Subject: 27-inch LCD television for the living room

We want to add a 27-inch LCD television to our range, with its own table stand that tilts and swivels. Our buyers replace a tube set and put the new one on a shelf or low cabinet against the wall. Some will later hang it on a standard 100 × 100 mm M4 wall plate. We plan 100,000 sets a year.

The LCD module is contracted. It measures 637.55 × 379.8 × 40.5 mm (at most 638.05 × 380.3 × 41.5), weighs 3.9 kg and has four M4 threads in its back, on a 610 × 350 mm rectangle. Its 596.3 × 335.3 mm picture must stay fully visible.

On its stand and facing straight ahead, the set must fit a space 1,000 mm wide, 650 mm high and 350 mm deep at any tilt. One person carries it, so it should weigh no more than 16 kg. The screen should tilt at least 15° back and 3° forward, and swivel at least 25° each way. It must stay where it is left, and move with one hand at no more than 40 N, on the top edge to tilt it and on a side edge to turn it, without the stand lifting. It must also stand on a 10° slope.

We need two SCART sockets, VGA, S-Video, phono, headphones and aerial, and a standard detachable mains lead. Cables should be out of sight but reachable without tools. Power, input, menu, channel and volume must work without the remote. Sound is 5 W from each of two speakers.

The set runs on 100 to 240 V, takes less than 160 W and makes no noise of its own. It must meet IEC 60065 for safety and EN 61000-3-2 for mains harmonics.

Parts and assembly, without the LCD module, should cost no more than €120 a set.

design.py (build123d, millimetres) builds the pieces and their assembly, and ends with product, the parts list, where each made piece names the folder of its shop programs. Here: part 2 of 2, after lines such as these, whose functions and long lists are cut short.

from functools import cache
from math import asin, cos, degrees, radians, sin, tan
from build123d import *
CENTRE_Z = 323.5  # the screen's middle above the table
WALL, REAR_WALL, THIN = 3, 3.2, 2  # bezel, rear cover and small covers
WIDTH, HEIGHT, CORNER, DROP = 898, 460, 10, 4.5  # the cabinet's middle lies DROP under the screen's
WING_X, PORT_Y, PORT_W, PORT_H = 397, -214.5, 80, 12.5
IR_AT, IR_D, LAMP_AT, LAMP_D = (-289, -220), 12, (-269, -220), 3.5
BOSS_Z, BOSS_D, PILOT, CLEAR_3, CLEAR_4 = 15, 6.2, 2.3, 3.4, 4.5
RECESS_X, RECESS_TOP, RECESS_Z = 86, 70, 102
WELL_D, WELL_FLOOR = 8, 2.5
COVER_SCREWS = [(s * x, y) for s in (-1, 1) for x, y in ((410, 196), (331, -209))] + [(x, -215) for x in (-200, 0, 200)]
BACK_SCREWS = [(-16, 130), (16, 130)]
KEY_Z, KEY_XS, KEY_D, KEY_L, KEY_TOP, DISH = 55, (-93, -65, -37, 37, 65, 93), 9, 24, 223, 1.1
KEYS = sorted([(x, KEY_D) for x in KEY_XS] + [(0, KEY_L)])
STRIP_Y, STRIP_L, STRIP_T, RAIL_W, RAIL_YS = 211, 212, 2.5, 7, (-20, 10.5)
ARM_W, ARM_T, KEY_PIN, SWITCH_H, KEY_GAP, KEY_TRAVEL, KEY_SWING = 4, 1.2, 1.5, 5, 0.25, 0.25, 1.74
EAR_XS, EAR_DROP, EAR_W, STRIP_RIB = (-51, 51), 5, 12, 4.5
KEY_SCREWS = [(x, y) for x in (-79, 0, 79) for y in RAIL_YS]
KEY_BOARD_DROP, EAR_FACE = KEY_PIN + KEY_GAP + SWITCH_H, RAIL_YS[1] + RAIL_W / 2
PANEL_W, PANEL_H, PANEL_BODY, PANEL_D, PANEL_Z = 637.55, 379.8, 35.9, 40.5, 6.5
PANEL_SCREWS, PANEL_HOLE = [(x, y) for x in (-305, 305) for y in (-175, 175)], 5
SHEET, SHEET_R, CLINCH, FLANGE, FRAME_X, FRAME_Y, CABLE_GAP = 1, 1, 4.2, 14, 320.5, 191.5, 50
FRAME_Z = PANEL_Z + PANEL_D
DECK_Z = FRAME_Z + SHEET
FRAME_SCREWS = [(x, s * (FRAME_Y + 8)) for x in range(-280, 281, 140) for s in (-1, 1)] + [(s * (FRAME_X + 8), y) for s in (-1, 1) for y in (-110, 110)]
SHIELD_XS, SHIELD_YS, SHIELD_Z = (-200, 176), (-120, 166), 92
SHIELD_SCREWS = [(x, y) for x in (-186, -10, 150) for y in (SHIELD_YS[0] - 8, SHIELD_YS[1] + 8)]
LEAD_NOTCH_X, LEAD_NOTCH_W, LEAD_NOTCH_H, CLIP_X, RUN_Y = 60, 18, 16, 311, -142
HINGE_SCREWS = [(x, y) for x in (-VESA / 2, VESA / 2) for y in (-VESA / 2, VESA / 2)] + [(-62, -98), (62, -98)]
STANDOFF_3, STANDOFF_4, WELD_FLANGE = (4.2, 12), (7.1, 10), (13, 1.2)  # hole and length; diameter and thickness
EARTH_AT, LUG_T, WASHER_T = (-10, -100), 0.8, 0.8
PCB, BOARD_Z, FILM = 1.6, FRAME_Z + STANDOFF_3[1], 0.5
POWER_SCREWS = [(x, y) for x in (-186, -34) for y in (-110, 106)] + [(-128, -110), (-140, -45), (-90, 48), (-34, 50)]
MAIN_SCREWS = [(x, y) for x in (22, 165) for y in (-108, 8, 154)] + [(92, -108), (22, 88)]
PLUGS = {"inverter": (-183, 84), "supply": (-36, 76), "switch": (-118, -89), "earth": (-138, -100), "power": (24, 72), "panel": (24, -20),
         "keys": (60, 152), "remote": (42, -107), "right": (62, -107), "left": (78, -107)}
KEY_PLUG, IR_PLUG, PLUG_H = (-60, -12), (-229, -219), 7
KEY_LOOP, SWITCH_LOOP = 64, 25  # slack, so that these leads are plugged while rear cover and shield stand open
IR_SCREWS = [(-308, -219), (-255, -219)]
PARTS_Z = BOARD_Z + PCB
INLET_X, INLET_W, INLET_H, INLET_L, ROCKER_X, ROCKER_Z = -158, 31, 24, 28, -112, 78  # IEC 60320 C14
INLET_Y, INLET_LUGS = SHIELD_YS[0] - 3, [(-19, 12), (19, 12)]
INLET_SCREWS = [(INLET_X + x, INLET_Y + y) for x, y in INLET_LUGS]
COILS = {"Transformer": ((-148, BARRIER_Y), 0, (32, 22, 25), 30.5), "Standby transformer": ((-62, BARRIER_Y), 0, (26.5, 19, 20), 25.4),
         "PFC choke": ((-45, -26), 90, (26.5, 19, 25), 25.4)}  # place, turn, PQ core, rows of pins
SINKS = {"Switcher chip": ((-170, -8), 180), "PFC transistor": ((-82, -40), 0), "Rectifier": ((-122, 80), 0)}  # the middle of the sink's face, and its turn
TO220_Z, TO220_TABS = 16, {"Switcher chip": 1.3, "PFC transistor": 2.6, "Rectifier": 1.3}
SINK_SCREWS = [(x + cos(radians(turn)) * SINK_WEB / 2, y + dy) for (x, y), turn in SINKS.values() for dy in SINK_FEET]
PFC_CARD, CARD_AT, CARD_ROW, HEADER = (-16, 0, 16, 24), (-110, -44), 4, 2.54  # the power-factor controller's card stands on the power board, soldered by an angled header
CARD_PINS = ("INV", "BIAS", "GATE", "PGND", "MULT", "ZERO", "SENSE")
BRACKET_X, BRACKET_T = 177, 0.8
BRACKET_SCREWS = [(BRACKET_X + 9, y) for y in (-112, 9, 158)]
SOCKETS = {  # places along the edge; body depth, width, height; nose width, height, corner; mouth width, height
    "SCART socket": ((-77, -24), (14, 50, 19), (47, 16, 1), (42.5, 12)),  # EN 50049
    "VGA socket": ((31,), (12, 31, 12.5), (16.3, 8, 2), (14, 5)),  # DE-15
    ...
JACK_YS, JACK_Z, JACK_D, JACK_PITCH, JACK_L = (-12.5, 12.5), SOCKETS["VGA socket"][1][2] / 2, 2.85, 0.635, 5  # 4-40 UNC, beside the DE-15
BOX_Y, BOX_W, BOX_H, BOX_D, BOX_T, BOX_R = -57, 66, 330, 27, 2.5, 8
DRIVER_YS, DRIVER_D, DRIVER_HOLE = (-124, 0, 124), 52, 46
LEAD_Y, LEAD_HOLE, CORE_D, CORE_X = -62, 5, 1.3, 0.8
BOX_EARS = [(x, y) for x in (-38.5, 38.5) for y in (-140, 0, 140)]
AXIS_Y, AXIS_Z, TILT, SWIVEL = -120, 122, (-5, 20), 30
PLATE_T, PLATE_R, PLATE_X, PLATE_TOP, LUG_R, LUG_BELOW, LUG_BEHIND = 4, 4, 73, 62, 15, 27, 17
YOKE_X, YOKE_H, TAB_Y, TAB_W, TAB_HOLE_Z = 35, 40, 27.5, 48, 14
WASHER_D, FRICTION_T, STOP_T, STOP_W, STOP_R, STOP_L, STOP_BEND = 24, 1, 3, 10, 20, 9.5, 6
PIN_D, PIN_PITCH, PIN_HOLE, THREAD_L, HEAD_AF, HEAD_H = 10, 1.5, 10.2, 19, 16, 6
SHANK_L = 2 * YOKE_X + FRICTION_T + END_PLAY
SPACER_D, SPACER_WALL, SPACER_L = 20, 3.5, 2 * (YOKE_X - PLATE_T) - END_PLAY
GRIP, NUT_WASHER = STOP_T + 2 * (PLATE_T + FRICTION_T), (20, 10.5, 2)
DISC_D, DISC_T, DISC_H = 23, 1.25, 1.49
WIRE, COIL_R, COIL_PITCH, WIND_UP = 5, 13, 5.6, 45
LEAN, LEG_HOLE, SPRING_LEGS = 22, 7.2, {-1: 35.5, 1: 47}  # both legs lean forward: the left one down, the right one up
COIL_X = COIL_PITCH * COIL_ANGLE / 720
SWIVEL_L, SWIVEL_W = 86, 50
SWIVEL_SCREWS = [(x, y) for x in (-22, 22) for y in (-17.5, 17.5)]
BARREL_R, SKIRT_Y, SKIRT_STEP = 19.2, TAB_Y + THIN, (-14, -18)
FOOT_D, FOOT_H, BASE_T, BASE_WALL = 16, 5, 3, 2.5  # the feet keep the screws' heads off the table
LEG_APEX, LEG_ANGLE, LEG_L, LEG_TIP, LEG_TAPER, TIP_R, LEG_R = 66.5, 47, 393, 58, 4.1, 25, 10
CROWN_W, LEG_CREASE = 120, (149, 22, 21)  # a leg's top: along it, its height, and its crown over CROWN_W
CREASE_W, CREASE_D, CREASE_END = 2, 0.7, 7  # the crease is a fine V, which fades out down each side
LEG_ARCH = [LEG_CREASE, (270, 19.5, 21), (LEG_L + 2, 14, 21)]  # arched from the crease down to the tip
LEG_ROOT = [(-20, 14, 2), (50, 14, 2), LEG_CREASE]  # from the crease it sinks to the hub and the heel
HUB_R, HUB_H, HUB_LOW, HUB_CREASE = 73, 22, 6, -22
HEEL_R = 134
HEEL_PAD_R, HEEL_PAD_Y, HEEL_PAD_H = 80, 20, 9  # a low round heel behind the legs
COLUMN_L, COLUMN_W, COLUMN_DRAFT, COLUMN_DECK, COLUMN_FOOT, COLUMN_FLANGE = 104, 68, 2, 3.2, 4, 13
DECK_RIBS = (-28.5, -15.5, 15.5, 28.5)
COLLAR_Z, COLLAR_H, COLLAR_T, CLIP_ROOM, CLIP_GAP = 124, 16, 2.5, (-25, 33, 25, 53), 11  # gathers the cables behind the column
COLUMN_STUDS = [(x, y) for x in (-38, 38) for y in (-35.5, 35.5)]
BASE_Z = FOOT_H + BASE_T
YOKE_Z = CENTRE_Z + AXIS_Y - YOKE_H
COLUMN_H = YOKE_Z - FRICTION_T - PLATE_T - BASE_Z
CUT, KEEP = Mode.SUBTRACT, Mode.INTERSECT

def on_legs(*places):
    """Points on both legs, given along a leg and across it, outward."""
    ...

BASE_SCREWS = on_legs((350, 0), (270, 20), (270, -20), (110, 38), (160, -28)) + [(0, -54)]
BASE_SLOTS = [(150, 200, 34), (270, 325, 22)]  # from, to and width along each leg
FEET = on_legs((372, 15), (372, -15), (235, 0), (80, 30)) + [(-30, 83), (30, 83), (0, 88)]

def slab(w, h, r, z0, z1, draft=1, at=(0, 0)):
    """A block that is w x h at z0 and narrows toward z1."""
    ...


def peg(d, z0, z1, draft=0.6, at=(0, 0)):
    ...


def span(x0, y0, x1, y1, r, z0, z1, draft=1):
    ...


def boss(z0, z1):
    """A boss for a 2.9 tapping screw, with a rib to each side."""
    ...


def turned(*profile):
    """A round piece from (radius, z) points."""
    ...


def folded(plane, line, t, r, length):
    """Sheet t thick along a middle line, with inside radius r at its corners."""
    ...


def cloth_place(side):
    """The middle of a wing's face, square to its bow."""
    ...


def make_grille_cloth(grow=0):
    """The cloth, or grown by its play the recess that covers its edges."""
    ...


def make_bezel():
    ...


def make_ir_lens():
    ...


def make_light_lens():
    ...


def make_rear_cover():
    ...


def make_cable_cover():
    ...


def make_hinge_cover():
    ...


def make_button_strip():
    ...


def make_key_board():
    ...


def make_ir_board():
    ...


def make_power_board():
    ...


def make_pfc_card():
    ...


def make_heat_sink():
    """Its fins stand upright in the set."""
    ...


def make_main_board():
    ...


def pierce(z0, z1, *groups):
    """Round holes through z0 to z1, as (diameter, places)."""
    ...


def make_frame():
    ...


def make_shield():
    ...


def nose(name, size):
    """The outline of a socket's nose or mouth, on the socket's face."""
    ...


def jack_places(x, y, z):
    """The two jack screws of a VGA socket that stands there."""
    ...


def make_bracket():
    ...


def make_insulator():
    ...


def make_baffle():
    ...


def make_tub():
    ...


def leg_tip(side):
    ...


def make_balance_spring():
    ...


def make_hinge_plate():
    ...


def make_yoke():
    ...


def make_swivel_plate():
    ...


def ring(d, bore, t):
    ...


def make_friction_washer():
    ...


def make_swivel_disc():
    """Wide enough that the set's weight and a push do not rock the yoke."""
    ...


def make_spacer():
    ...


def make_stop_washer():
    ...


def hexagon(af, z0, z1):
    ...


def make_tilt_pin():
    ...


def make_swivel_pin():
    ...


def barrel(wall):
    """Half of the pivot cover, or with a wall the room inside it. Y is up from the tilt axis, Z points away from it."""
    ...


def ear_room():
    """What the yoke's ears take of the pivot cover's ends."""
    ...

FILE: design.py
def leg_room():
    """Where the spring's upper leg swings through the pivot cover."""
    return span(-COIL_X - WIRE, 5, WIRE - COIL_X, 2 * BARREL_R, 0, BARREL_R + 1, 0)


@cache
def make_pivot_cover():
    with BuildPart() as cover:
        add(barrel(0))
        add([barrel(THIN), ear_room(), leg_room(), peg(CLEAR_4, TAB_Y, SKIRT_Y, 0, (0, TAB_HOLE_Z - YOKE_H))], mode=CUT)
    return cover.part


# ---------------------------------------------------------------- stand
def oval(grow, z0, z1):
    """The column's shape, grown by so much, from z0 to z1."""
    grow -= z0 * tan(radians(COLUMN_DRAFT))
    return slab(COLUMN_L + 2 * grow, COLUMN_W + 2 * grow, COLUMN_W / 2 + grow, z0, z1, COLUMN_DRAFT)


@cache
def make_column():
    deck = COLUMN_H - COLUMN_DECK
    with BuildPart() as room:
        add(oval(-WALL, 0, deck))
        add([slab(1.8, COLUMN_W, 0, deck, deck - 20, 0.6, (x, 0)) for x in DECK_RIBS], mode=CUT)
    with BuildPart() as column:
        add([oval(0, 0, COLUMN_H + PLATE_T), oval(COLUMN_FLANGE, 0, COLUMN_FOOT)])
        add([span(x - 1, -COLUMN_W / 2 - 9, x + 1, COLUMN_W / 2 + 9, 0, 0, 10) for x in (-26, 0, 26)])
        add([room.part, slab(SWIVEL_L + 0.6, SWIVEL_W + 0.6, SWIVEL_W, COLUMN_H, COLUMN_H + PLATE_T, 0)], mode=CUT)
        add(pierce(0, COLUMN_FOOT, (CLEAR_4, COLUMN_STUDS)), mode=CUT)
        add([peg(d, COLUMN_H, deck, 1, at) for d, at in [(CLEAR_4 + 0.1, at) for at in SWIVEL_SCREWS] + [(DISC_D + 3, (0, 0))]], mode=CUT)
    return column.part


@cache
def make_cable_collar():
    """It sits on the column's taper; cables go in through the gap at its back."""
    low, high, t, (left, _, right, back) = COLLAR_Z, COLLAR_Z + COLLAR_H, COLLAR_T, CLIP_ROOM
    with BuildPart() as collar:
        add([oval(t, low, high), span(left - t, 0, right + t, back + t, 4, low, high)])
        add([oval(0, low, high), span(*CLIP_ROOM, 2, low, high), span(-CLIP_GAP / 2, back - t, CLIP_GAP / 2, back + 2 * t, 0, low, high)], mode=CUT)
    return collar.part


def legs_outline(inset):
    root = LEG_TIP / 2 + LEG_L * tan(radians(LEG_TAPER))
    (outer, inner, *_), crotch = on_legs((LEG_L, LEG_TIP / 2), (LEG_L, -LEG_TIP / 2)), root * cos(radians(LEG_TAPER))
    with BuildSketch() as outline:
        heel, fork = (0, LEG_APEX + crotch / cos(radians(LEG_ANGLE + LEG_TAPER))), (0, LEG_APEX - crotch / cos(radians(LEG_ANGLE - LEG_TAPER)))
        Polygon(heel, (-outer[0], outer[1]), (-inner[0], inner[1]), fork, inner, outer, align=None)
        fillet(outline.vertices().sort_by(Axis.Y)[:4], TIP_R)
        fillet(outline.vertices().sort_by(Axis.Y)[-1], HEEL_R)
        fillet(outline.vertices().filter_by_position(Axis.X, -1, 1).sort_by(Axis.Y)[0], 20)
        if inset:
            offset(amount=-inset)
    return outline.sketch


def crease(body):
    """What the crease takes from a leg that lies along X."""
    along = LEG_CREASE[0]
    with BuildPart() as notch:
        add(slab(2 * CREASE_W, CROWN_W, 0, CREASE_END, 2 * HUB_H, 0, (along, 0)))
        profile = section(body, Plane.YZ.offset(along + 0.1), mode=Mode.PRIVATE).face()
        loft([Pos(k * CREASE_W - 0.1, 0, (2 * abs(k) - 1) * CREASE_D) * profile for k in (-1, 0, 1)], ruled=True, mode=CUT)
    return notch.part


def leg(wall):
    """One leg with its half of the heel: crowned across, arched along, and creased near the hub."""
    half, place = CROWN_W / 2, Pos(0, LEG_APEX) * Rot(0, 0, -LEG_ANGLE)
    with BuildPart() as top:
        for rows in (LEG_ROOT, LEG_ARCH):
            for along, high, crown in rows:
                with BuildSketch(Plane.YZ.offset(along)):
                    with BuildLine():
                        arc = SagittaArc((-half, high - wall - crown), (half, high - wall - crown), crown)
                        Polyline(arc @ 0, (-half, -half), (half, -half), arc @ 1)
                    make_face()
            loft(ruled=rows is LEG_ROOT)
    with BuildPart() as part:
        extrude(legs_outline(wall), 2 * HUB_H, taper=2)
        split(bisect_by=Plane.YZ)
        add(place * top.part, mode=KEEP)
        rim = [e for face in part.faces().filter_by(GeomType.BSPLINE) for e in face.edges() if e.center().X > 0.5]
        fillet([e for e in rim if rim.count(e) == 1], LEG_R - wall)
        if not wall:
            add(place * crease(place.inverse() * part.part), mode=CUT)
    return part.part


@cache
def base_body(wall):
    """The base shell as a solid, or with a wall the room inside it."""
    with BuildPart() as hub:
        add(peg(2 * (HUB_R - wall), 0, HUB_H - wall, 2))
        slope = Plane((0, HUB_CREASE, HUB_H), (1, 0, 0), (0, HUB_LOW - HUB_H, HUB_R + HUB_CREASE))
        split(bisect_by=slope.offset(-wall), keep=Keep.BOTTOM)
        fillet(hub.edges().filter_by(GeomType.LINE, reverse=True).filter_by_position(Axis.Z, 1, HUB_H), 3.5 - wall)
    with BuildPart() as pad:
        add(peg(2 * (HEEL_PAD_R - wall), 0, HEEL_PAD_H - wall, 2, (0, HEEL_PAD_Y)))
        fillet(pad.faces().sort_by(Axis.Z)[-1].edges(), 4 - wall)
    with BuildPart() as body:
        add(leg(wall))
        mirror(about=Plane.YZ)
        add(hub.part)
        add(pad.part)
    return body.part


@cache
def make_base():
    with BuildPart() as room:
        add(base_body(BASE_WALL))
        with Locations(*BASE_SCREWS):
            add(boss(HUB_H, 0), mode=CUT)
    with BuildPart() as base:
        add(base_body(0))
        add([room.part, slab(COLUMN_L + 0.4, COLUMN_W + 0.4, COLUMN_W, HUB_H + 1, 10)], mode=CUT)
    return base.part


@cache
def make_base_plate():
    with BuildPart() as plate:
        with BuildSketch():
            add(legs_outline(0.3))
            Circle(HUB_R - 0.3)
            with Locations((0, HEEL_PAD_Y)):
                Circle(HEEL_PAD_R - 0.3)
            SlotOverall(COLUMN_L - 16, COLUMN_W - 12, mode=CUT)  # lets a driver up the column
            for a, b, w in BASE_SLOTS:
                for side in (0, 1):
                    SlotArc(Edge.make_line(on_legs((a, 0))[side], on_legs((b, 0))[side]), w, mode=CUT)
            for d, places in ((CLEAR_3, BASE_SCREWS), (4, COLUMN_STUDS)):
                with Locations(*places):
                    Circle(d / 2, mode=CUT)
        extrude(amount=BASE_T)
    return plate.part

# ---------------------------------------------------------------- bought parts
def screw(d, length, tapping=False):
    """A pan head screw with a cross recess."""
    head, side, crown, high = {2.9: (2.75, 1.39, 1.8, 2.41), 3: (2.8, 1.08, 1.6, 2.4), 4: (4, 1.39, 2.45, 3.1)}[d]
    tip, point = (0.3, 0.8 * d) if tapping else (0.38 * d, 0.12 * d)
    with BuildPart() as part:
        add(turned((0, -length), (tip, -length), (d / 2, point - length), (d / 2, 0), (head, 0), (head, side), (crown, high), (0, high)))
        add([slab(w, h, 0, high, side, 0) for w, h in ((d, d / 4), (d / 4, d))], mode=CUT)
    return part.part


def lock_nut(d):
    flats, steel, top, high = {4: (7, 3.2, 2.8, 5), 10: (16, 8.4, 6.4, 11.4)}[d]
    with BuildPart() as nut:
        add([hexagon(flats, 0, steel), turned((0, steel), (0.47 * flats, steel), (top, high), (0, high))])
        Hole(d / 2)
    return nut.part


def clinch_nut():
    return turned((1.5, -0.9), (CLINCH / 2, -0.9), (CLINCH / 2, 0), (3.15, 0), (3.15, 1.5), (1.5, 1.5))


def weld_standoff():
    """Its flange lies inside the shield, and is projection welded to it."""
    r, (flange, t) = STANDOFF_4[0] / 2 - 0.05, WELD_FLANGE
    return turned((2, -t), (flange / 2, -t), (flange / 2, 0), (r, 0), (r, STANDOFF_4[1]), (2, STANDOFF_4[1]))


def stud(length):
    return turned((0, 0), (2, 0), (2, length - 0.5), (1.55, length), (0, length))


def jack_screw():
    with BuildPart() as part:
        add([hexagon(4.75, 0, 4.75), peg(JACK_D, 0, -JACK_L, 0)])
        add(peg(JACK_D, 4.75, 1, 0), mode=CUT)
    return part.part


def edge_grommet():
    """Lines a notch in the shield's wall."""
    with BuildPart() as wall:
        add(slab(2 * LEAD_NOTCH_W, SHEET, 0, 0, 2 * LEAD_NOTCH_H, 0))
        add(slab(LEAD_NOTCH_W, SHEET, 0, 0, LEAD_NOTCH_H, 0), mode=CUT)
    with BuildPart() as grommet:
        add(slab(LEAD_NOTCH_W + 4, SHEET + 2, 0, 2.5, LEAD_NOTCH_H + 2, 0))
        add([wall.part, slab(LEAD_NOTCH_W - 2, 5, 0, 0, LEAD_NOTCH_H - 1, 0)], mode=CUT)
    return grommet.part


def cable_clip():
    with BuildPart() as clip:
        add([slab(8, 14, 1, 0, 1, 0), slab(6, 6, 0, 1, 4.5, 0)])
        add([slab(6, 3.6, 0, 1, 3.4, 0), slab(6, 1, 0, 1, 4.5, 0)], mode=CUT)
    return clip.part


def lead_seal():
    with BuildPart() as seal:
        add([peg(LEAD_HOLE, 0, -BOX_T, 0), peg(LEAD_HOLE + 4, 0, 1.5, 30)])
        with Locations((-CORE_X, 0), (CORE_X, 0)):
            Hole(CORE_D / 2)
    return seal.part


def disc_spring():
    r, rise = PIN_HOLE / 2, DISC_H - DISC_T
    return turned((r, rise), (DISC_D / 2, 0), (DISC_D / 2, DISC_T), (r, DISC_H))


def panel():
    """The 16:9 module; its rim is finished black, for the window is taller than the picture."""
    with BuildPart() as part:
        add(slab(PANEL_W, PANEL_H, 1, 0, PANEL_BODY, 0))
        add([slab(w, h, 2, PANEL_BODY, PANEL_D, 0, (x, y)) for x, y, w, h in ((-255, 0, 100, 280), (0, 10, 120, 130))])  # inverter and driver board
        add(pierce(PANEL_BODY, PANEL_D, (16, PANEL_SCREWS)))
        add(pierce(PANEL_D - 12, PANEL_D, (4, PANEL_SCREWS)), mode=CUT)
    return part.part


def speaker(depth):
    """A driver, or without a magnet a passive radiator; its flange lies under z = 0."""
    r, cone = DRIVER_D / 2, DRIVER_HOLE / 2 - 0.3
    back = [(cone, 3), (13, 10), (16, 10), (16, depth), (0, depth)] if depth > 10 else [(cone, 3), (10, depth), (0, depth)]
    return turned((0, 2), (8, 4), (cone - 4, -2), (cone - 2, -3.5), (cone, -2), (r, -2), (r, 0), (cone, 0), *back)

def socket(name):
    _, (depth, w, h), outer, mouth = SOCKETS[name]
    with BuildPart() as part:
        add([span(-depth, -w / 2, 0, w / 2, 0, 0, h, 0), nose(name, outer)])
        add(Pos(3, 0, 0) * nose(name, (*mouth, outer[2])), mode=CUT)  # without contacts or keying
        if name == "VGA socket":
            add([place * peg(JACK_D, 0, -JACK_L - 1, 0) for place in jack_places(0, 0, 0)], mode=CUT)
    return part.part


def inlet():
    with BuildPart() as part:
        add([span(-INLET_W / 2, 0, INLET_W / 2, INLET_L, 0, 0, INLET_H, 0), *[slab(7, 7, 0, 0, 9, 0, at) for at in INLET_LUGS]])
        add(pierce(0, 9, (PILOT, INLET_LUGS)), mode=CUT)
        with BuildSketch(Plane.XZ.offset(-17)):
            with Locations((0, INLET_H / 2)):
                Polygon((-12.25, -8.15), (12.25, -8.15), (12.25, 3), (7.1, 8.15), (-7.1, 8.15), (-12.25, 3), align=None)
        extrude(amount=17, mode=CUT)
        add([span(x - 1, 3, x + 1, 17, 0, INLET_H / 2 + z - 2, INLET_H / 2 + z + 2, 0) for x, z in ((-7, -2), (7, -2), (0, 2))])
    return part.part


def coil(core, rows):
    """A taped PQ core round its winding, on two rows of pins."""
    w, depth, h = core
    with BuildPart() as part:
        add([slab(w, 7, 0, 0, 5, 0, (0, s * (rows / 2 - 1.5))) for s in (-1, 1)] + [slab(w, depth, 0, 3, 3 + h, 0), peg(0.85 * w, 5, h - 1, 0)])
    return part.part


def to220(tab):
    """A power part that stands with its back on x = 0; its leads are drawn as one."""
    with BuildPart() as part:
        add([span(-4.6, -5.1, 0, 5.1, 0, 3, TO220_Z - 3.4, 0), span(-tab, -5.1, 0, 5.1, 0, 3, TO220_Z + 3, 0), span(-3.2, -3, -2.7, 3, 0, 0, 3, 0)])
        add(Pos(0, 0, TO220_Z) * Rot(0, -90, 0) * peg(3.3, 0, tab, 0), mode=CUT)
    return part.part


def card_header():
    """Its pins are drawn between the two boards only."""
    with BuildPart() as part:
        add(slab(len(CARD_PINS) * HEADER, HEADER, 0, 0, HEADER, 0))
        with GridLocations(HEADER, 0, len(CARD_PINS), 1):
            add(folded(Plane.YZ, [(0, 0), (0, CARD_ROW), (HEADER / 2, CARD_ROW)], 0.64, 0.3, 0.64))
    return part.part


def rocker():
    with BuildPart() as part:
        add([slab(19, 12.7, 0, -11, 0, 0), slab(21, 15, 1, 0, 2, 0), slab(16.6, 10, 0, 2, 4, 20)])
        add([slab(0.8, 4.8, 0, -17, -11, 0, (x, 0)) for x in (-3.5, 3.5)])
        with BuildSketch(Plane.XZ):
            Polygon((-9.5, -7), (9.5, -7), (10.1, -SHEET), (-10.1, -SHEET), align=None)  # spring barbs
        extrude(amount=3, both=True)
    return part.part


def key_switch():
    """A 6 x 6 tactile switch: its housing and its plunger."""
    floor = SWITCH_H / 2
    with BuildPart() as housing:
        add([slab(6, 6, 0, 0, floor + 1, 0), slab(8, 1, 0, 0, 0.3, 0)])
        add(peg(3.6, floor, SWITCH_H, 0), mode=CUT)
    return housing.part, peg(3.5, floor + KEY_TRAVEL, SWITCH_H, 0)


def earth_lug():
    with BuildPart() as lug:
        add([peg(9, 0, LUG_T, 0), span(-1.8, 3, 1.8, 8, 0, 0, LUG_T, 0), span(-1.8, 6, 1.8, 14, 0, 0, 3.6, 0)])  # without its teeth
        Hole(2.15)
    return lug.part


if __name__ == "__main__":
    SET = Location(Plane((0, 0, CENTRE_Z), (-1, 0, 0), (0, 1, 0)))
    STAND, KEY_ROW, FLIP = Pos(0, AXIS_Z, 0), Pos(0, KEY_Z, CENTRE_Z + STRIP_Y), Rot(180, 0, 0)
    TILT_AT = STAND * Pos(0, 0, YOKE_Z + YOKE_H)
    # each pivot's origin lies under its stop washer, with X toward the tab
    PIVOTS = [TILT_AT * Location(Plane((-YOKE_X - PLATE_T - 2 * FRICTION_T, 0, 0), (0, 0, -1), (-1, 0, 0))), STAND * Pos(0, 0, YOKE_Z + PLATE_T + FRICTION_T)]
    HEADS = [PIVOTS[0] * Pos(0, 0, STOP_T - GRIP - SHANK_L) * FLIP, PIVOTS[1] * Pos(0, 0, STOP_T)]
    TAILS = [p * Pos(0, 0, -shank - GRIP) * FLIP for p, shank in zip(HEADS, (SHANK_L, 0))]
    FRICTION = [p * Pos(0, 0, z) for p in PIVOTS for z in (-FRICTION_T, -2 * FRICTION_T - PLATE_T)]
    WINGS = [SET * Pos(s * WING_X, BOX_Y, BOSS_Z) for s in (-1, 1)]
    SHELLS = [TILT_AT * Rot(0, 0, a) * Rot(90, 0, 0) for a in (0, 180)]
    tapping, m3, washer = screw(2.9, 9.5, True), screw(3, 6), ring(9, 4.3, WASHER_T)
    housing, plunger = key_switch()
    sockets = {name: [SET * Pos(BRACKET_X, y, PARTS_Z) * socket(name) for y in SOCKETS[name][0]] for name in SOCKETS}
    coils = {name: SET * Pos(*place, PARTS_Z) * Rot(0, 0, turn) * coil(*sizes) for name, (place, turn, *sizes) in COILS.items()}
    sinks = {name: SET * Pos(*place, PARTS_Z) * Rot(0, 0, turn) for name, (place, turn) in SINKS.items()}
    cooled = {name: p * to220(TO220_TABS[name]) for name, p in sinks.items()}

    def at(frame, places, z, piece):
        return [frame * Pos(x, y, z) * piece for x, y in places]

    assembly = Compound(children=[
        SET * make_bezel(),  # Bezel-1
        *[SET * cloth_place(s) * make_grille_cloth() for s in (-1, 1)],  # Grille cloth
        SET * Pos(*IR_AT) * make_ir_lens(),  # IR lens-1
        SET * Pos(*LAMP_AT) * make_light_lens(),  # Light lens-1
        SET * Pos(0, 2 * IR_SCREWS[0][1], BOSS_Z + PCB) * FLIP * make_ir_board(),  # IR board-1
        *at(SET, IR_SCREWS, BOSS_Z + PCB, tapping),  # IR screw
        *[p * make_baffle() for p in WINGS],  # Speaker baffle
        *[p * Pos(0, 0, BOX_T) * make_tub() for p in WINGS],  # Speaker tub
        *[p * Pos(0, LEAD_Y, BOX_T + BOX_D) * lead_seal() for p in WINGS],  # Lead seal
        *[p * Pos(0, DRIVER_YS[0]) * speaker(20) for p in WINGS],  # Speaker driver
        *[p * Pos(0, y) * speaker(7) for p in WINGS for y in DRIVER_YS[1:]],  # Passive radiator
        *[copy for p in WINGS for copy in at(p, BOX_EARS, BOX_T, tapping)],  # Speaker screw
        SET * Pos(0, 0, PANEL_Z) * panel(),  # LCD panel-1
        SET * make_frame(),  # Main frame-1
        *at(SET, PANEL_SCREWS, DECK_Z, screw(4, 10)),  # Panel screw
        *at(SET, FRAME_SCREWS, BOSS_Z + SHEET, tapping),  # Frame screw
        *at(SET, POWER_SCREWS + MAIN_SCREWS, FRAME_Z, ring(STANDOFF_3[0], 3, STANDOFF_3[1])),  # Board standoff
        *at(SET, SHIELD_SCREWS + BRACKET_SCREWS, FRAME_Z, FLIP * clinch_nut()),  # Frame nut
        *at(SET, [(-CLIP_X, RUN_Y), (CLIP_X, RUN_Y)], DECK_Z, cable_clip()),  # Cable clip
        SET * Pos(0, 0, DECK_Z) * make_insulator(),  # Insulator-1
        SET * Pos(0, 0, BOARD_Z) * make_power_board(),  # Power board-1
        SET * Pos(INLET_X, INLET_Y, PARTS_Z) * inlet(),  # Mains inlet-1
        *at(SET, INLET_SCREWS, BOARD_Z, FLIP * tapping),  # Inlet screw
        coils["Transformer"],  # Transformer-1
        coils["Standby transformer"],  # Standby transformer-1
        coils["PFC choke"],  # PFC choke-1
        SET * Pos(*CARD_AT, PARTS_Z) * card_header(),  # Card header-1
        SET * Pos(*CARD_AT, PARTS_Z) * Rot(90, 0, 0) * Pos(0, 0, -HEADER / 2 - PCB) * make_pfc_card(),  # PFC card-1
        *[p * make_heat_sink() for p in sinks.values()],  # Heat sink
        *at(SET, SINK_SCREWS, BOARD_Z, FLIP * m3),  # Sink screw
        cooled["Switcher chip"],  # Switcher chip-1
        cooled["PFC transistor"],  # PFC transistor-1
        cooled["Rectifier"],  # Rectifier-1
        *[p * Pos(-TO220_TABS[name], 0, TO220_Z) * Rot(0, -90, 0) * screw(3, 8) for name, p in sinks.items()],  # Tab screw
        SET * Pos(0, 0, BOARD_Z) * make_main_board(),  # Main board-1
        *sockets["SCART socket"],  # SCART socket
        *sockets["VGA socket"],  # VGA socket
        *sockets["S-Video socket"],  # S-Video socket
        *sockets["Phono socket"],  # Phono socket
        *sockets["Audio jack"],  # Audio jack
        *sockets["Tuner"],  # Tuner
        *at(SET, POWER_SCREWS + MAIN_SCREWS, PARTS_Z, m3),  # Board screw
        SET * Pos(*EARTH_AT, FRAME_Z) * stud(10),  # Earth stud-1
        SET * Pos(*EARTH_AT, DECK_Z) * earth_lug(),  # Earth lug-1
        SET * Pos(*EARTH_AT, DECK_Z + LUG_T) * washer,  # Earth washer-1
        SET * Pos(*EARTH_AT, DECK_Z + LUG_T + WASHER_T) * lock_nut(4),  # Earth nut-1
        SET * make_bracket(),  # Connector bracket-1
        *at(SET, BRACKET_SCREWS, DECK_Z + BRACKET_T, screw(3, 4)),  # Bracket screw
        *[SET * p * jack_screw() for p in jack_places(BRACKET_X + BRACKET_T, *SOCKETS["VGA socket"][0], PARTS_Z)],  # Jack screw
        SET * make_shield(),  # Shield-1
        *at(SET, BACK_SCREWS, SHIELD_Z, FLIP * clinch_nut()),  # Shield nut
        *at(SET, [(LEAD_NOTCH_X, y) for y in SHIELD_YS], DECK_Z, edge_grommet()),  # Edge grommet
        *at(SET, HINGE_SCREWS, SHIELD_Z, weld_standoff()),  # Mount standoff
        SET * Pos(ROCKER_X, SHIELD_YS[0] - SHEET / 2, ROCKER_Z) * Rot(90, 0, 0) * rocker(),  # Mains switch-1
        *at(SET, SHIELD_SCREWS, DECK_Z + SHEET, screw(3, 4)),  # Shield screw
        SET * make_rear_cover(),  # Rear cover-1
        KEY_ROW * make_button_strip(),  # Button strip-1
        *at(SET, [(x, STRIP_Y - EAR_DROP) for x in EAR_XS], KEY_Z + EAR_FACE - STRIP_T, FLIP * tapping),  # Strip screw
        KEY_ROW * Pos(0, 0, -KEY_BOARD_DROP - PCB) * make_key_board(),  # Key board-1
        *at(KEY_ROW, [(x, 0) for x, _ in KEYS], -KEY_BOARD_DROP, housing),  # Key switch
        *at(KEY_ROW, [(x, 0) for x, _ in KEYS], -KEY_BOARD_DROP, plunger),  # Switch plunger
        *at(KEY_ROW, KEY_SCREWS, -KEY_BOARD_DROP - PCB, FLIP * tapping),  # Key board screw
        *at(SET, COVER_SCREWS, BOSS_Z + WELL_FLOOR, tapping),  # Cover screw
        *at(SET, BACK_SCREWS, SHIELD_Z + SHEET + WELL_FLOOR, m3),  # Back screw
        SET * make_cable_cover(),  # Cable cover-1
        SET * Pos(0, 0, RECESS_Z) * make_hinge_plate(),  # Hinge plate-1
        *at(SET, HINGE_SCREWS, RECESS_Z + PLATE_T, screw(4, 10)),  # Hinge screw
        SET * make_hinge_cover(),  # Hinge cover-1
        STAND * Pos(0, 0, YOKE_Z) * make_yoke(),  # Yoke-1
        STAND * Pos(0, 0, BASE_Z + COLUMN_H) * make_swivel_plate(),  # Swivel plate-1
        TILT_AT * make_balance_spring(),  # Balance spring-1
        TILT_AT * Rot(0, 90, 0) * Pos(0, 0, -SPACER_L / 2) * make_spacer(),  # Spacer-1
        HEADS[0] * make_tilt_pin(),  # Tilt pin-1
        HEADS[1] * make_swivel_pin(),  # Swivel pin-1
        *[p * make_stop_washer() for p in PIVOTS],  # Stop washer
        *[p * make_friction_washer() for p in FRICTION[:-1]],  # Friction washer
        FRICTION[-1] * make_swivel_disc(),  # Swivel disc-1
        *[p * q * disc_spring() for p in TAILS for q in (Pos(0, 0, DISC_H) * FLIP, Pos(0, 0, DISC_H))],  # Disc spring
        *[p * Pos(0, 0, 2 * DISC_H) * ring(*NUT_WASHER) for p in TAILS],  # Nut washer
        *[p * Pos(0, 0, 2 * DISC_H + NUT_WASHER[2]) * lock_nut(PIN_D) for p in TAILS],  # Lock nut
        *[p * make_pivot_cover() for p in SHELLS],  # Pivot cover
        *[p * Pos(0, TAB_HOLE_Z - YOKE_H, SKIRT_Y) * screw(4, 6) for p in SHELLS],  # Pivot cover screw
        STAND * Pos(0, 0, BASE_Z) * make_column(),  # Column-1
        STAND * Pos(0, 0, BASE_Z) * make_cable_collar(),  # Cable collar-1
        *at(STAND, SWIVEL_SCREWS, BASE_Z + COLUMN_H - COLUMN_DECK, FLIP * washer),  # Swivel washer
        *at(STAND, SWIVEL_SCREWS, BASE_Z + COLUMN_H - COLUMN_DECK - WASHER_T, FLIP * screw(4, 8)),  # Swivel screw
        *at(STAND, COLUMN_STUDS, FOOT_H, stud(15)),  # Column stud
        *at(STAND, COLUMN_STUDS, BASE_Z + COLUMN_FOOT, washer),  # Column washer
        *at(STAND, COLUMN_STUDS, BASE_Z + COLUMN_FOOT + WASHER_T, lock_nut(4)),  # Column nut
        STAND * Pos(0, 0, BASE_Z) * make_base(),  # Base-1
        STAND * Pos(0, 0, FOOT_H) * make_base_plate(),  # Base plate-1
        *at(STAND, BASE_SCREWS, FOOT_H, FLIP * tapping),  # Base screw
        *at(STAND, FEET, FOOT_H, turned((0, 0), (FOOT_D / 2, 0), (FOOT_D / 2 - 1.3, -FOOT_H), (0, -FOOT_H))),  # Foot
    ])

    def n(name, *numbers):
        """Copies by name: n("Foot", 3) is the first three, n("Foot", 4, 6) the fourth to the sixth."""
        return [f"{name}-{k}" for k in range(numbers[0] if len(numbers) > 1 else 1, numbers[-1] + 1)]

    def made(material, finish, *names, **more):
        return {name: {"folder": name.lower().replace(" ", "_"), "material": material, "finish": finish, **more} for name in names}

    def thread(male, d, pitch, place, length):
        return {"male": male, "d": d, "pitch": pitch, "from": list(place.position), "to": list((place * Pos(0, 0, -length)).position)}

    def bought(what, *names, **more):
        return {name: {"bought": what, **more} for name in names}

    def put(way, travel, *copies):
        return {"put": [c for some in copies for c in ([some] if isinstance(some, str) else some)], "from": way, "travel": travel}

    def group(name, first, *steps):
        return {"group": name, "steps": [{"put": [first]}, *steps]}

    def lead(d, colour, *points):
        """A cable in the cabinet, through (X, Y, Z, way) as seen from behind."""
        return {"d": d, "finish": colour + " plastic", "through": [["set", [-x, z, y + CENTRE_Z], [-u, w, v]] for x, y, z, (u, v, w) in points]}

    def close(k, way):
        """The disc springs, rim to rim, and the washer and nut of pin k."""
        return [put(way, 25, c) for c in (*n("Disc spring", 2 * k - 1, 2 * k), f"Nut washer-{k}", f"Lock nut-{k}")]

    def upright(lean):
        """Upward along a leg of the spring."""
        return [0, -sin(radians(lean)), cos(radians(lean))]

    REAR, FRONT, ABOVE, BELOW, LEFT, RIGHT = [0, 1, 0], [0, -1, 0], [0, 0, 1], [0, 0, -1], [-1, 0, 0], [1, 0, 0]
    OUT, IN, EAST, WEST, NORTH, SOUTH = (0, 0, 1), (0, 0, -1), (1, 0, 0), (-1, 0, 0), (0, 1, 0), (0, -1, 0)
    SILVER, GREY, BLACK, TAPE = "#b9bcc0 plastic", "#3c3e42 plastic", "black plastic", "#d8b830 plastic"
    KEY_NAMES = ("menu", "channel down", "channel up", "power", "volume down", "volume up", "input")
    PLUNGERS = dict(zip(KEY_NAMES, n("Switch plunger", 7)))
    SOCKET_COPIES = [c for name in SOCKETS for c in n(name, len(SOCKETS[name][0]))]
    BOARD_POSTS, PLUG_Z, RUN_Z = len(POWER_SCREWS + MAIN_SCREWS), PARTS_Z + PLUG_H, DECK_Z + 2.5
    SET_COPIES = [
        *[name + "-1" for name in ("Bezel", "IR lens", "Light lens", "IR board", "LCD panel", "Main frame", "Insulator", "Power board", "Mains inlet", *COILS, *SINKS, "Card header", "PFC card", "Main board",
                                   "Earth stud", "Earth lug", "Earth washer", "Earth nut",
                                   "Connector bracket", "Shield", "Mains switch", "Rear cover", "Button strip", "Key board", "Cable cover", "Hinge plate", "Hinge cover")], *SOCKET_COPIES,
        *[c for name, count in {"IR screw": 2, "Speaker baffle": 2, "Speaker tub": 2, "Speaker driver": 2, "Passive radiator": 4, "Speaker screw": 12, "Panel screw": 4, "Frame screw": 14,
                                "Board standoff": BOARD_POSTS, "Board screw": BOARD_POSTS, "Bracket screw": 3, "Mount standoff": 6, "Shield screw": 6, "Strip screw": 2,
                                "Key switch": 7, "Key board screw": 6, "Cover screw": 7, "Back screw": 2, "Hinge screw": 6,
                                "Lead seal": 2, "Frame nut": 9, "Shield nut": 2, "Cable clip": 2, "Edge grommet": 2, "Inlet screw": 2, "Jack screw": 2,
                                "Heat sink": 3, "Sink screw": 6, "Tab screw": 3, "Grille cloth": 2}.items() for c in n(name, count)]]

    product = {
        "name": "27-inch LCD television",
        "yearly": 100000,
        "pieces": {
            **made("ABS V0", SILVER, "Bezel"), **made("ABS V0", GREY, "Rear cover"), **made("fabric", "#b9bcc0 fabric", "Grille cloth"),

            **made("ABS", SILVER, "Base", "Column", "Cable collar", "Pivot cover"), **made("ABS", GREY, "Cable cover", "Hinge cover"), **made("ABS", "#d8dadd plastic", "Button strip"),
            **made("ABS", BLACK, "Speaker baffle", "Speaker tub"), **made("acrylic", "#30121a plastic", "IR lens"), **made("acrylic", "clear", "Light lens"),
            **made("galvanised steel DX51D", "zinc steel", "Main frame", "Shield", "Connector bracket"), **made("PC V0", BLACK, "Insulator"),
            **made("mild steel S235", "zinc steel", "Hinge plate", "Spacer", "Base plate"), **made("structural steel S355", "zinc steel", "Swivel plate", "Yoke"),  # S355MC for the yoke, which is folded
            **made("steel C45", "zinc steel", "Stop washer"), **made("spring steel", "blackened steel", "Balance spring"), **made("phosphor bronze", "bronze", "Friction washer", "Swivel disc"),
            **made("bolt steel 23MnB4", "zinc steel", "Tilt pin", threads=[thread(True, PIN_D, PIN_PITCH, Pos(0, 0, -SHANK_L - GRIP), THREAD_L)]),
            **made("bolt steel 23MnB4", "zinc steel", "Swivel pin", threads=[thread(True, PIN_D, PIN_PITCH, Pos(0, 0, -GRIP), THREAD_L)]),
            **made("aluminium 6063-T6", "aluminium", "Heat sink"), **made("FR4", "green plastic", "Power board", "PFC card", "Main board", "Key board", "IR board"),
            **bought("LCD panel 27 inch, black rim, 16 lamps with inverter 24 V 100 W", "LCD panel", finish="#101216 plastic", grams=3900,
                     threads=[thread(False, 4, 0.7, Pos(*p, PANEL_D), 12) for p in PANEL_SCREWS]),
            **bought("loudspeaker 52 mm 8 ohm 5 W", "Speaker driver", finish=BLACK, grams=70), **bought("passive radiator 52 mm", "Passive radiator", finish="black rubber", grams=10),
            **bought("IEC 60320 C14 inlet 250 V 10 A, right-angle, for boards, with screw lugs", "Mains inlet", finish=BLACK, material="PA6-GF30 V0", grams=14),
            **bought("flyback transformer PQ 32/25, 450 uH, 30 : 6 : 4 turns, 24 V 5 A", "Transformer", finish=TAPE, grams=75),
            **bought("flyback transformer PQ 26/20, 750 uH, 34 : 4 turns, 12 V 2 A", "Standby transformer", finish=TAPE, grams=40),
            **bought("boost choke PQ 26/25, 400 uH 5.2 A, 60 : 6 turns", "PFC choke", finish=TAPE, grams=50),
            **bought("off-line switcher TOP258YN, TO-220-7C", "Switcher chip", finish=BLACK, grams=2), **bought("MOSFET 600 V 0.38 ohm, TO-220F", "PFC transistor", finish=BLACK, grams=2),
            **bought("rectifier STTH2002DI 200 V 20 A, TO-220 with insulated tab", "Rectifier", finish=BLACK, grams=2),
            **bought("pin header 1 x 7, 2.54 mm, right-angle", "Card header", finish=BLACK, material="PBT-GF30 V0", grams=0.5),
            **bought("snap-in rocker switch 250 V 6 A, TV-5 (78 A inrush)", "Mains switch", finish=BLACK, material="PA6 V0", grams=4),
            **{name: {"bought": name + ", right-angle, for boards", "finish": BLACK, "grams": 8} for name in SOCKETS},
            **bought("VGA socket DE-15, right-angle, for boards", "VGA socket", finish=BLACK, grams=8, threads=[thread(False, JACK_D, JACK_PITCH, p, JACK_L + 1) for p in jack_places(0, 0, 0)]),
            **bought("jack screw 4-40 UNC for D-sub sockets", "Jack screw", finish="nickel", material="brass C360", threads=[thread(True, JACK_D, JACK_PITCH, Pos(), JACK_L)]),
            **bought("self-adhesive edge grommet for 1 mm sheet", "Edge grommet", finish=BLACK, material="TPE"), **bought("self-adhesive cable clip", "Cable clip", finish="white plastic", material="PA6"),
            **bought("hot-melt glue", "Lead seal", finish="#e8dca0 plastic", material="TPE"),  # EVA
            **bought("PAL/SECAM tuner module 5 V 0.8 W with IEC aerial socket", "Tuner", finish="tin", grams=35),
            **bought("tactile switch 6 x 6 x 5, 2.5 N, with its own return spring", "Key switch", "Switch plunger", finish=BLACK, material="PA6"),
            **bought("toothed ring terminal M4", "Earth lug", finish="tin", material="brass C260"),
            **bought("disc spring DIN 2093 23x10.2x1.25, 1.9 free, 2000 N as fitted", "Disc spring", material="spring steel", finish="blackened steel"),
            **bought("TAPPING 2.9x9.5", "IR screw", "Speaker screw", "Frame screw", "Strip screw", "Key board screw", "Cover screw", "Inlet screw", "Base screw"),
            **bought("ISO7045 M3x4", "Bracket screw", "Shield screw"), **bought("ISO7045 M3x6", "Board screw", "Back screw", "Sink screw"), **bought("ISO7045 M3x8", "Tab screw"),
            **bought("ISO7045 M4x6", "Pivot cover screw"), **bought("ISO7045 M4x8", "Swivel screw"), **bought("ISO7045 M4x10", "Panel screw", "Hinge screw"),  # with a locking patch
            **bought("ISO7089 M4", "Swivel washer", "Column washer", "Earth washer"), **bought("ISO10511 M4", "Column nut", "Earth nut"),
            **bought("ISO7089 M10", "Nut washer"), **bought("ISO7040 M10", "Lock nut"),
            **bought("CLINCH M3", "Frame nut", "Shield nut"), **bought("STUD M4x10", "Earth stud"), **bought("STUD M4x15", "Column stud"), **bought("FOOT 16x5", "Foot"),
            **bought("STANDOFF M3x12", "Board standoff"),
            **bought("flanged weld standoff M4 x 10, for sheet of 0.8 to 1.5", "Mount standoff", material="cold-heading steel C10C", finish="steel",
                     threads=[thread(False, 4, 0.7, Pos(0, 0, STANDOFF_4[1]), STANDOFF_4[1] + WELD_FLANGE[1])])},
        "bodies": {
            "stand": ["Base plate-1"],
            "yoke": ["Yoke-1", "Tilt pin-1", "Spacer-1", "Balance spring-1", "Stop washer-1", *n("Friction washer", 2), *n("Disc spring", 2), "Nut washer-1", "Lock nut-1", *n("Pivot cover", 2), *n("Pivot cover screw", 2)],
            "set": SET_COPIES, **{name + " switch": [copy] for name, copy in PLUNGERS.items()}},
        "joins": [
            # self-clinching: the sheet flows into a knurl and a groove
            *[[c, "Main frame-1", "press"] for c in (*n("Board standoff", BOARD_POSTS), *n("Frame nut", 9), "Earth stud-1")],
            *[[c, "Shield-1", "press"] for c in n("Shield nut", 2)], *[[c, "Base plate-1", "press"] for c in n("Column stud", 4)],
            *[[c, "Shield-1", "weld"] for c in n("Mount standoff", 6)],
            *[[c, "Main board-1", "solder"] for c in SOCKET_COPIES], *[[name + "-1", "Power board-1", "solder"] for name in ("Mains inlet", *COILS, *SINKS, "Card header")],
            ["PFC card-1", "Card header-1", "solder"], *[[c, "Key board-1", "solder"] for c in n("Key switch", 7)],
            *[[c, f"Speaker baffle-{k}", "glue"] for k in (1, 2) for c in (f"Speaker driver-{k}", *n("Passive radiator", 2 * k - 1, 2 * k))],
            *[[f"Speaker tub-{k}", f"Speaker baffle-{k}", "weld"] for k in (1, 2)],
            *[[f"{a}-{k}", b, "glue"] for k in (1, 2) for a, b in (("Lead seal", f"Speaker tub-{k}"), ("Cable clip", "Main frame-1"), ("Edge grommet", "Shield-1"))],
            *[[c, "Base plate-1", "glue"] for c in n("Foot", len(FEET))], ["Cable collar-1", "Column-1", "glue"],
            *[[c, "Bezel-1", "glue"] for c in n("Grille cloth", 2)],  # acrylic adhesive, printed round the fields
            ["Insulator-1", "Main frame-1", "glue"], ["Mains switch-1", "Shield-1", "snap"], ["Cable cover-1", "Rear cover-1", "snap"], ["Hinge cover-1", "Rear cover-1", "snap"]],
        "joints": [
            {"name": "swivel", "type": "hinge", "on": "stand", "moves": "yoke", "at": [0, AXIS_Z, YOKE_Z], "axis": ABOVE, "range": [-SWIVEL, SWIVEL], "holds_by": ["Swivel disc-1", "Yoke-1"]},
            {"name": "tilt", "type": "hinge", "on": "yoke", "moves": "set", "at": [0, AXIS_Z, YOKE_Z + YOKE_H], "axis": LEFT, "range": list(TILT), "holds_by": ["Friction washer-2", "Hinge plate-1"]},
            *[{"name": name + " switch", "type": "slide", "on": "set", "moves": name + " switch", "at": [x, KEY_Z, CENTRE_Z + STRIP_Y - KEY_PIN], "axis": BELOW, "range": [0, KEY_TRAVEL]}
              for name, (x, _) in zip(KEY_NAMES, KEYS)]],
        "followers": [{"joint": name + " switch", "between": [copy, name], "toward": -1} for name, copy in PLUNGERS.items()],
        "stops": [*[{"joint": "swivel", "at": a, "between": ["Yoke-1", "Stop washer-2"]} for a in (-SWIVEL, SWIVEL)],
                  *[{"joint": "tilt", "at": a, "between": ["Hinge plate-1", "Stop washer-1"]} for a in TILT]],
        "springs": [{"copy": "Balance spring-1", "from": ["yoke", list(TILT_AT.position + leg_tip(-1))], "to": ["set", list(TILT_AT.position + leg_tip(1))]}],
        "limbs": [{"name": name, "of": "Button strip-1", "box": [[x - length / 2 - 1, RAIL_YS[0] + RAIL_W / 2 + 0.5, -KEY_PIN - 1], [x + length / 2 + 1, KEY_D / 2 + 1, KEY_TOP - STRIP_Y + 1]],
                   "at": [x, KEY_Z + RAIL_YS[0] + RAIL_W / 2, CENTRE_Z + STRIP_Y + ARM_T / 2], "axis": LEFT, "range": [0, KEY_SWING]}
                  for name, (x, length) in zip(KEY_NAMES, KEYS)],
        "cables": [
            lead(5, "white", (*PLUGS["inverter"], PLUG_Z, OUT), (-188, 62, 80, SOUTH), (-200, 38, 78, WEST), (-228, 45, FRAME_Z, IN)),
            lead(5, "red", (*PLUGS["supply"], PLUG_Z, OUT), (-6, 74, 82, EAST), (*PLUGS["power"], PLUG_Z, IN)),
            lead(5, "black", (*PLUGS["panel"], PLUG_Z, OUT), (10, -20, 78, WEST), (-6, -20, FRAME_Z, IN)),
            *[lead(CORE_D, colour, *[(LEAD_NOTCH_X + x, *p) for x, *p in (
                (d, PLUGS["keys"][1], PLUG_Z, OUT), (d, 160, 72, NORTH), (d, 163, 62, IN), (d, 170, 55, NORTH),
                *[(x, 175 + d, 55, WEST) for x in (-5, -KEY_LOOP)], (d - KEY_LOOP - 5, 180, 55, NORTH), *[(x, 185 - d, 55, EAST) for x in (-KEY_LOOP, -5)],
                (d, 190, 54, NORTH), (d, STRIP_Y - KEY_BOARD_DROP - PCB - 4, KEY_Z + KEY_PLUG[1], NORTH))]) for colour, d in (("red", 2), ("white", 0), ("black", -2))],
            lead(3.6, "grey", (*PLUGS["remote"], PLUG_Z, OUT), (56, -117, 62, IN), (56, -126, RUN_Z, SOUTH), (30, -150, RUN_Z, WEST), (-215, -180, RUN_Z, WEST), (IR_PLUG[0], -200, 45, IN), (*IR_PLUG, BOSS_Z + PCB + 4, IN)),
            *[lead(CORE_D, colour, (PLUGS[name][0] + 2 * s * d, PLUGS[name][1], PLUG_Z, OUT), (x + s * d, -117, 62, IN), (x + s * d, -126, RUN_Z, SOUTH), *[(u, d + RUN_Y, RUN_Z, (s, 0, 0)) for u in (x + 30 * s, FRAME_X * s)],
                   *[(s * WING_X + d, BOX_Y + LEAD_Y, z, IN) for z in (50, 38)], (s * WING_X + 4 * d, BOX_Y + DRIVER_YS[0] + 16, 30, SOUTH))
              for name, x, s in (("right", LEAD_NOTCH_X, -1), ("left", LEAD_NOTCH_X + 4, 1)) for colour, d in (("red", CORE_X), ("black", -CORE_X))],
            *[lead(2.4, "brown", (ROCKER_X + x, SHIELD_YS[0] + 16, ROCKER_Z, NORTH), *[(PLUGS["switch"][0] + x, PLUGS["switch"][1] + y, *p) for y, *p in (
                (8, 86, NORTH), (SWITCH_LOOP, 86, NORTH), (SWITCH_LOOP + 8, 78, IN), (SWITCH_LOOP, 70, SOUTH), (8, 76, SOUTH), (0, PLUG_Z, IN))]) for x in (-3.5, 3.5)],
            lead(2.4, "#9fc820", (*PLUGS["earth"], PLUG_Z, OUT), (-128, -98, 87, EAST), (-90, -98, 87, EAST), (-30, -80, 80, EAST), (-10, -74, 62, IN), (EARTH_AT[0], EARTH_AT[1] + 14, DECK_Z + 1.8, SOUTH))],
        "order": [
            {"put": ["Base plate-1"]}, put(BELOW, 20, n("Column stud", 4)), put(BELOW, 10, n("Foot", len(FEET))),
            put(ABOVE, 20, "Column-1"), put(ABOVE, 15, n("Column washer", 4)), put(ABOVE, 15, n("Column nut", 4)), put(ABOVE, 170, "Base-1"), put(BELOW, 15, n("Base screw", 11)), put(ABOVE, 40, "Cable collar-1"),
            group("coil", "Balance spring-1", put(LEFT, 60, "Spacer-1")),
            group("hinge", "Yoke-1",
                  put(ABOVE, 60, "Friction washer-3"), put(BELOW, 10, "Swivel disc-1"), put(BELOW, 10, "Swivel plate-1"), put(ABOVE, 70, "Stop washer-2"), put(ABOVE, 80, "Swivel pin-1"), *close(2, BELOW),
                  put(upright(-LEAN), 60, "@coil"), put(LEFT, 10, "Friction washer-2"),  # grease holds it there
                  put(upright(LEAN), 90, "Hinge plate-1"),  # a jig then winds the spring up, and holds it until the stop washer is in
                  put(RIGHT, 110, "Tilt pin-1"), put(LEFT, 45, "Friction washer-1"), put(LEFT, 45, "Stop washer-1"), *close(1, LEFT)),
            put(ABOVE, 30, "@hinge"), put(BELOW, 170, n("Swivel washer", 4)), put(BELOW, 170, n("Swivel screw", 4)),
            put(FRONT, 40, "Pivot cover-1"), put(REAR, 40, "Pivot cover-2"), put(FRONT, 10, "Pivot cover screw-1"), put(REAR, 10, "Pivot cover screw-2"),
            *[group(f"sink {k}", f"Heat sink-{k}", put(way, 10, name + "-1"), put(way, 15, f"Tab screw-{k}"))  # on thermal paste, before soldering
              for k, (name, (_, turn)) in enumerate(SINKS.items(), 1) for way in [LEFT if turn else RIGHT]],
            group("card", "PFC card-1", put(BELOW, 10, "Card header-1")),
            group("power", "Power board-1", put(REAR, 10, [name + "-1" for name in ("Mains inlet", *COILS)]), put(REAR, 10, "@card"), *[put(REAR, 10, f"@sink {k}") for k in (1, 2, 3)],
                  put(FRONT, 15, n("Inlet screw", 2), n("Sink screw", 6))),
            group("main", "Main board-1", put(REAR, 10, SOCKET_COPIES)),
            group("chassis", "Main frame-1",
                  put(FRONT, 50, n("Board standoff", BOARD_POSTS), n("Frame nut", 9), "Earth stud-1"), put(FRONT, 50, "LCD panel-1"), put(REAR, 15, n("Panel screw", 4), "Insulator-1", n("Cable clip", 2)),
                  put(REAR, 10, "@power"), put(REAR, 10, "@main"), put(REAR, 10, n("Board screw", BOARD_POSTS)), *[put(REAR, 40, f"Earth {name}-1") for name in ("lug", "washer", "nut")],
                  put(LEFT, 170, "Connector bracket-1"), put(REAR, 50, n("Bracket screw", 3)), put(LEFT, 15, n("Jack screw", 2))),
            *[group(f"speaker {k}", f"Speaker baffle-{k}", put(FRONT, 25, f"Speaker driver-{k}", n("Passive radiator", 2 * k - 1, 2 * k)), put(REAR, 25, f"Speaker tub-{k}"),
                    {"put": [f"Lead seal-{k}"], "in_place": "poured"}) for k in (1, 2)],
            group("shield", "Shield-1", put(FRONT, 50, n("Mount standoff", 6)), put(FRONT, 50, n("Shield nut", 2), n("Edge grommet", 2)), put(BELOW, 35, "Mains switch-1")),
            group("keys", "Key board-1", put(ABOVE, 10, n("Key switch", 7), n("Switch plunger", 7))),
            group("back", "Rear cover-1", {"put": ["Button strip-1"], "path": [[0, -0.2, -14], [0, -70, 0]]}, put(FRONT, 60, n("Strip screw", 2)),
                  {"put": ["@keys"], "path": [[0, 0, -12], [0, -70, 0]]}, {"put": n("Key board screw", 6), "path": [[0, 0, -12], [0, -70, 0]]}),
            group("cabinet", "Bezel-1", put(FRONT, 10, n("Grille cloth", 2)),
                  put(REAR, 35, "IR lens-1", "Light lens-1"), put(REAR, 20, "IR board-1"), put(REAR, 25, n("IR screw", 2)),
                  put(REAR, 25, "@speaker 1"), put(REAR, 25, "@speaker 2"), put(REAR, 40, n("Speaker screw", 12)),
                  put(REAR, 30, "@chassis"), put(REAR, 45, n("Frame screw", 14)), put(REAR, 50, "@shield"), put(REAR, 55, n("Shield screw", 6)),
                  put(REAR, 95, "@back"), put(REAR, 80, n("Cover screw", 7), n("Back screw", 2))),
            put(FRONT, 30, "@cabinet"), put(REAR, 20, n("Hinge screw", 6)), put(REAR, 50, "Hinge cover-1"), put(REAR, 50, "Cable cover-1")],
        "show": [{"move": {"power": KEY_SWING}, "seconds": 0.4}, {"move": {"power": 0}, "light": True, "seconds": 0.4},
                 {"move": {"swivel": SWIVEL}, "seconds": 1.2}, {"move": {"swivel": -SWIVEL}, "seconds": 1.6}, {"move": {"swivel": 0, "tilt": TILT[1]}, "seconds": 1.4}, {"move": {"tilt": 0}, "seconds": 1}],
        "spec": {"size": [WIDTH, None, 547], "grams": 13400, "volts": 230, "watts": 140, "mates": [["Shield-1", "VESA 100"]]}}
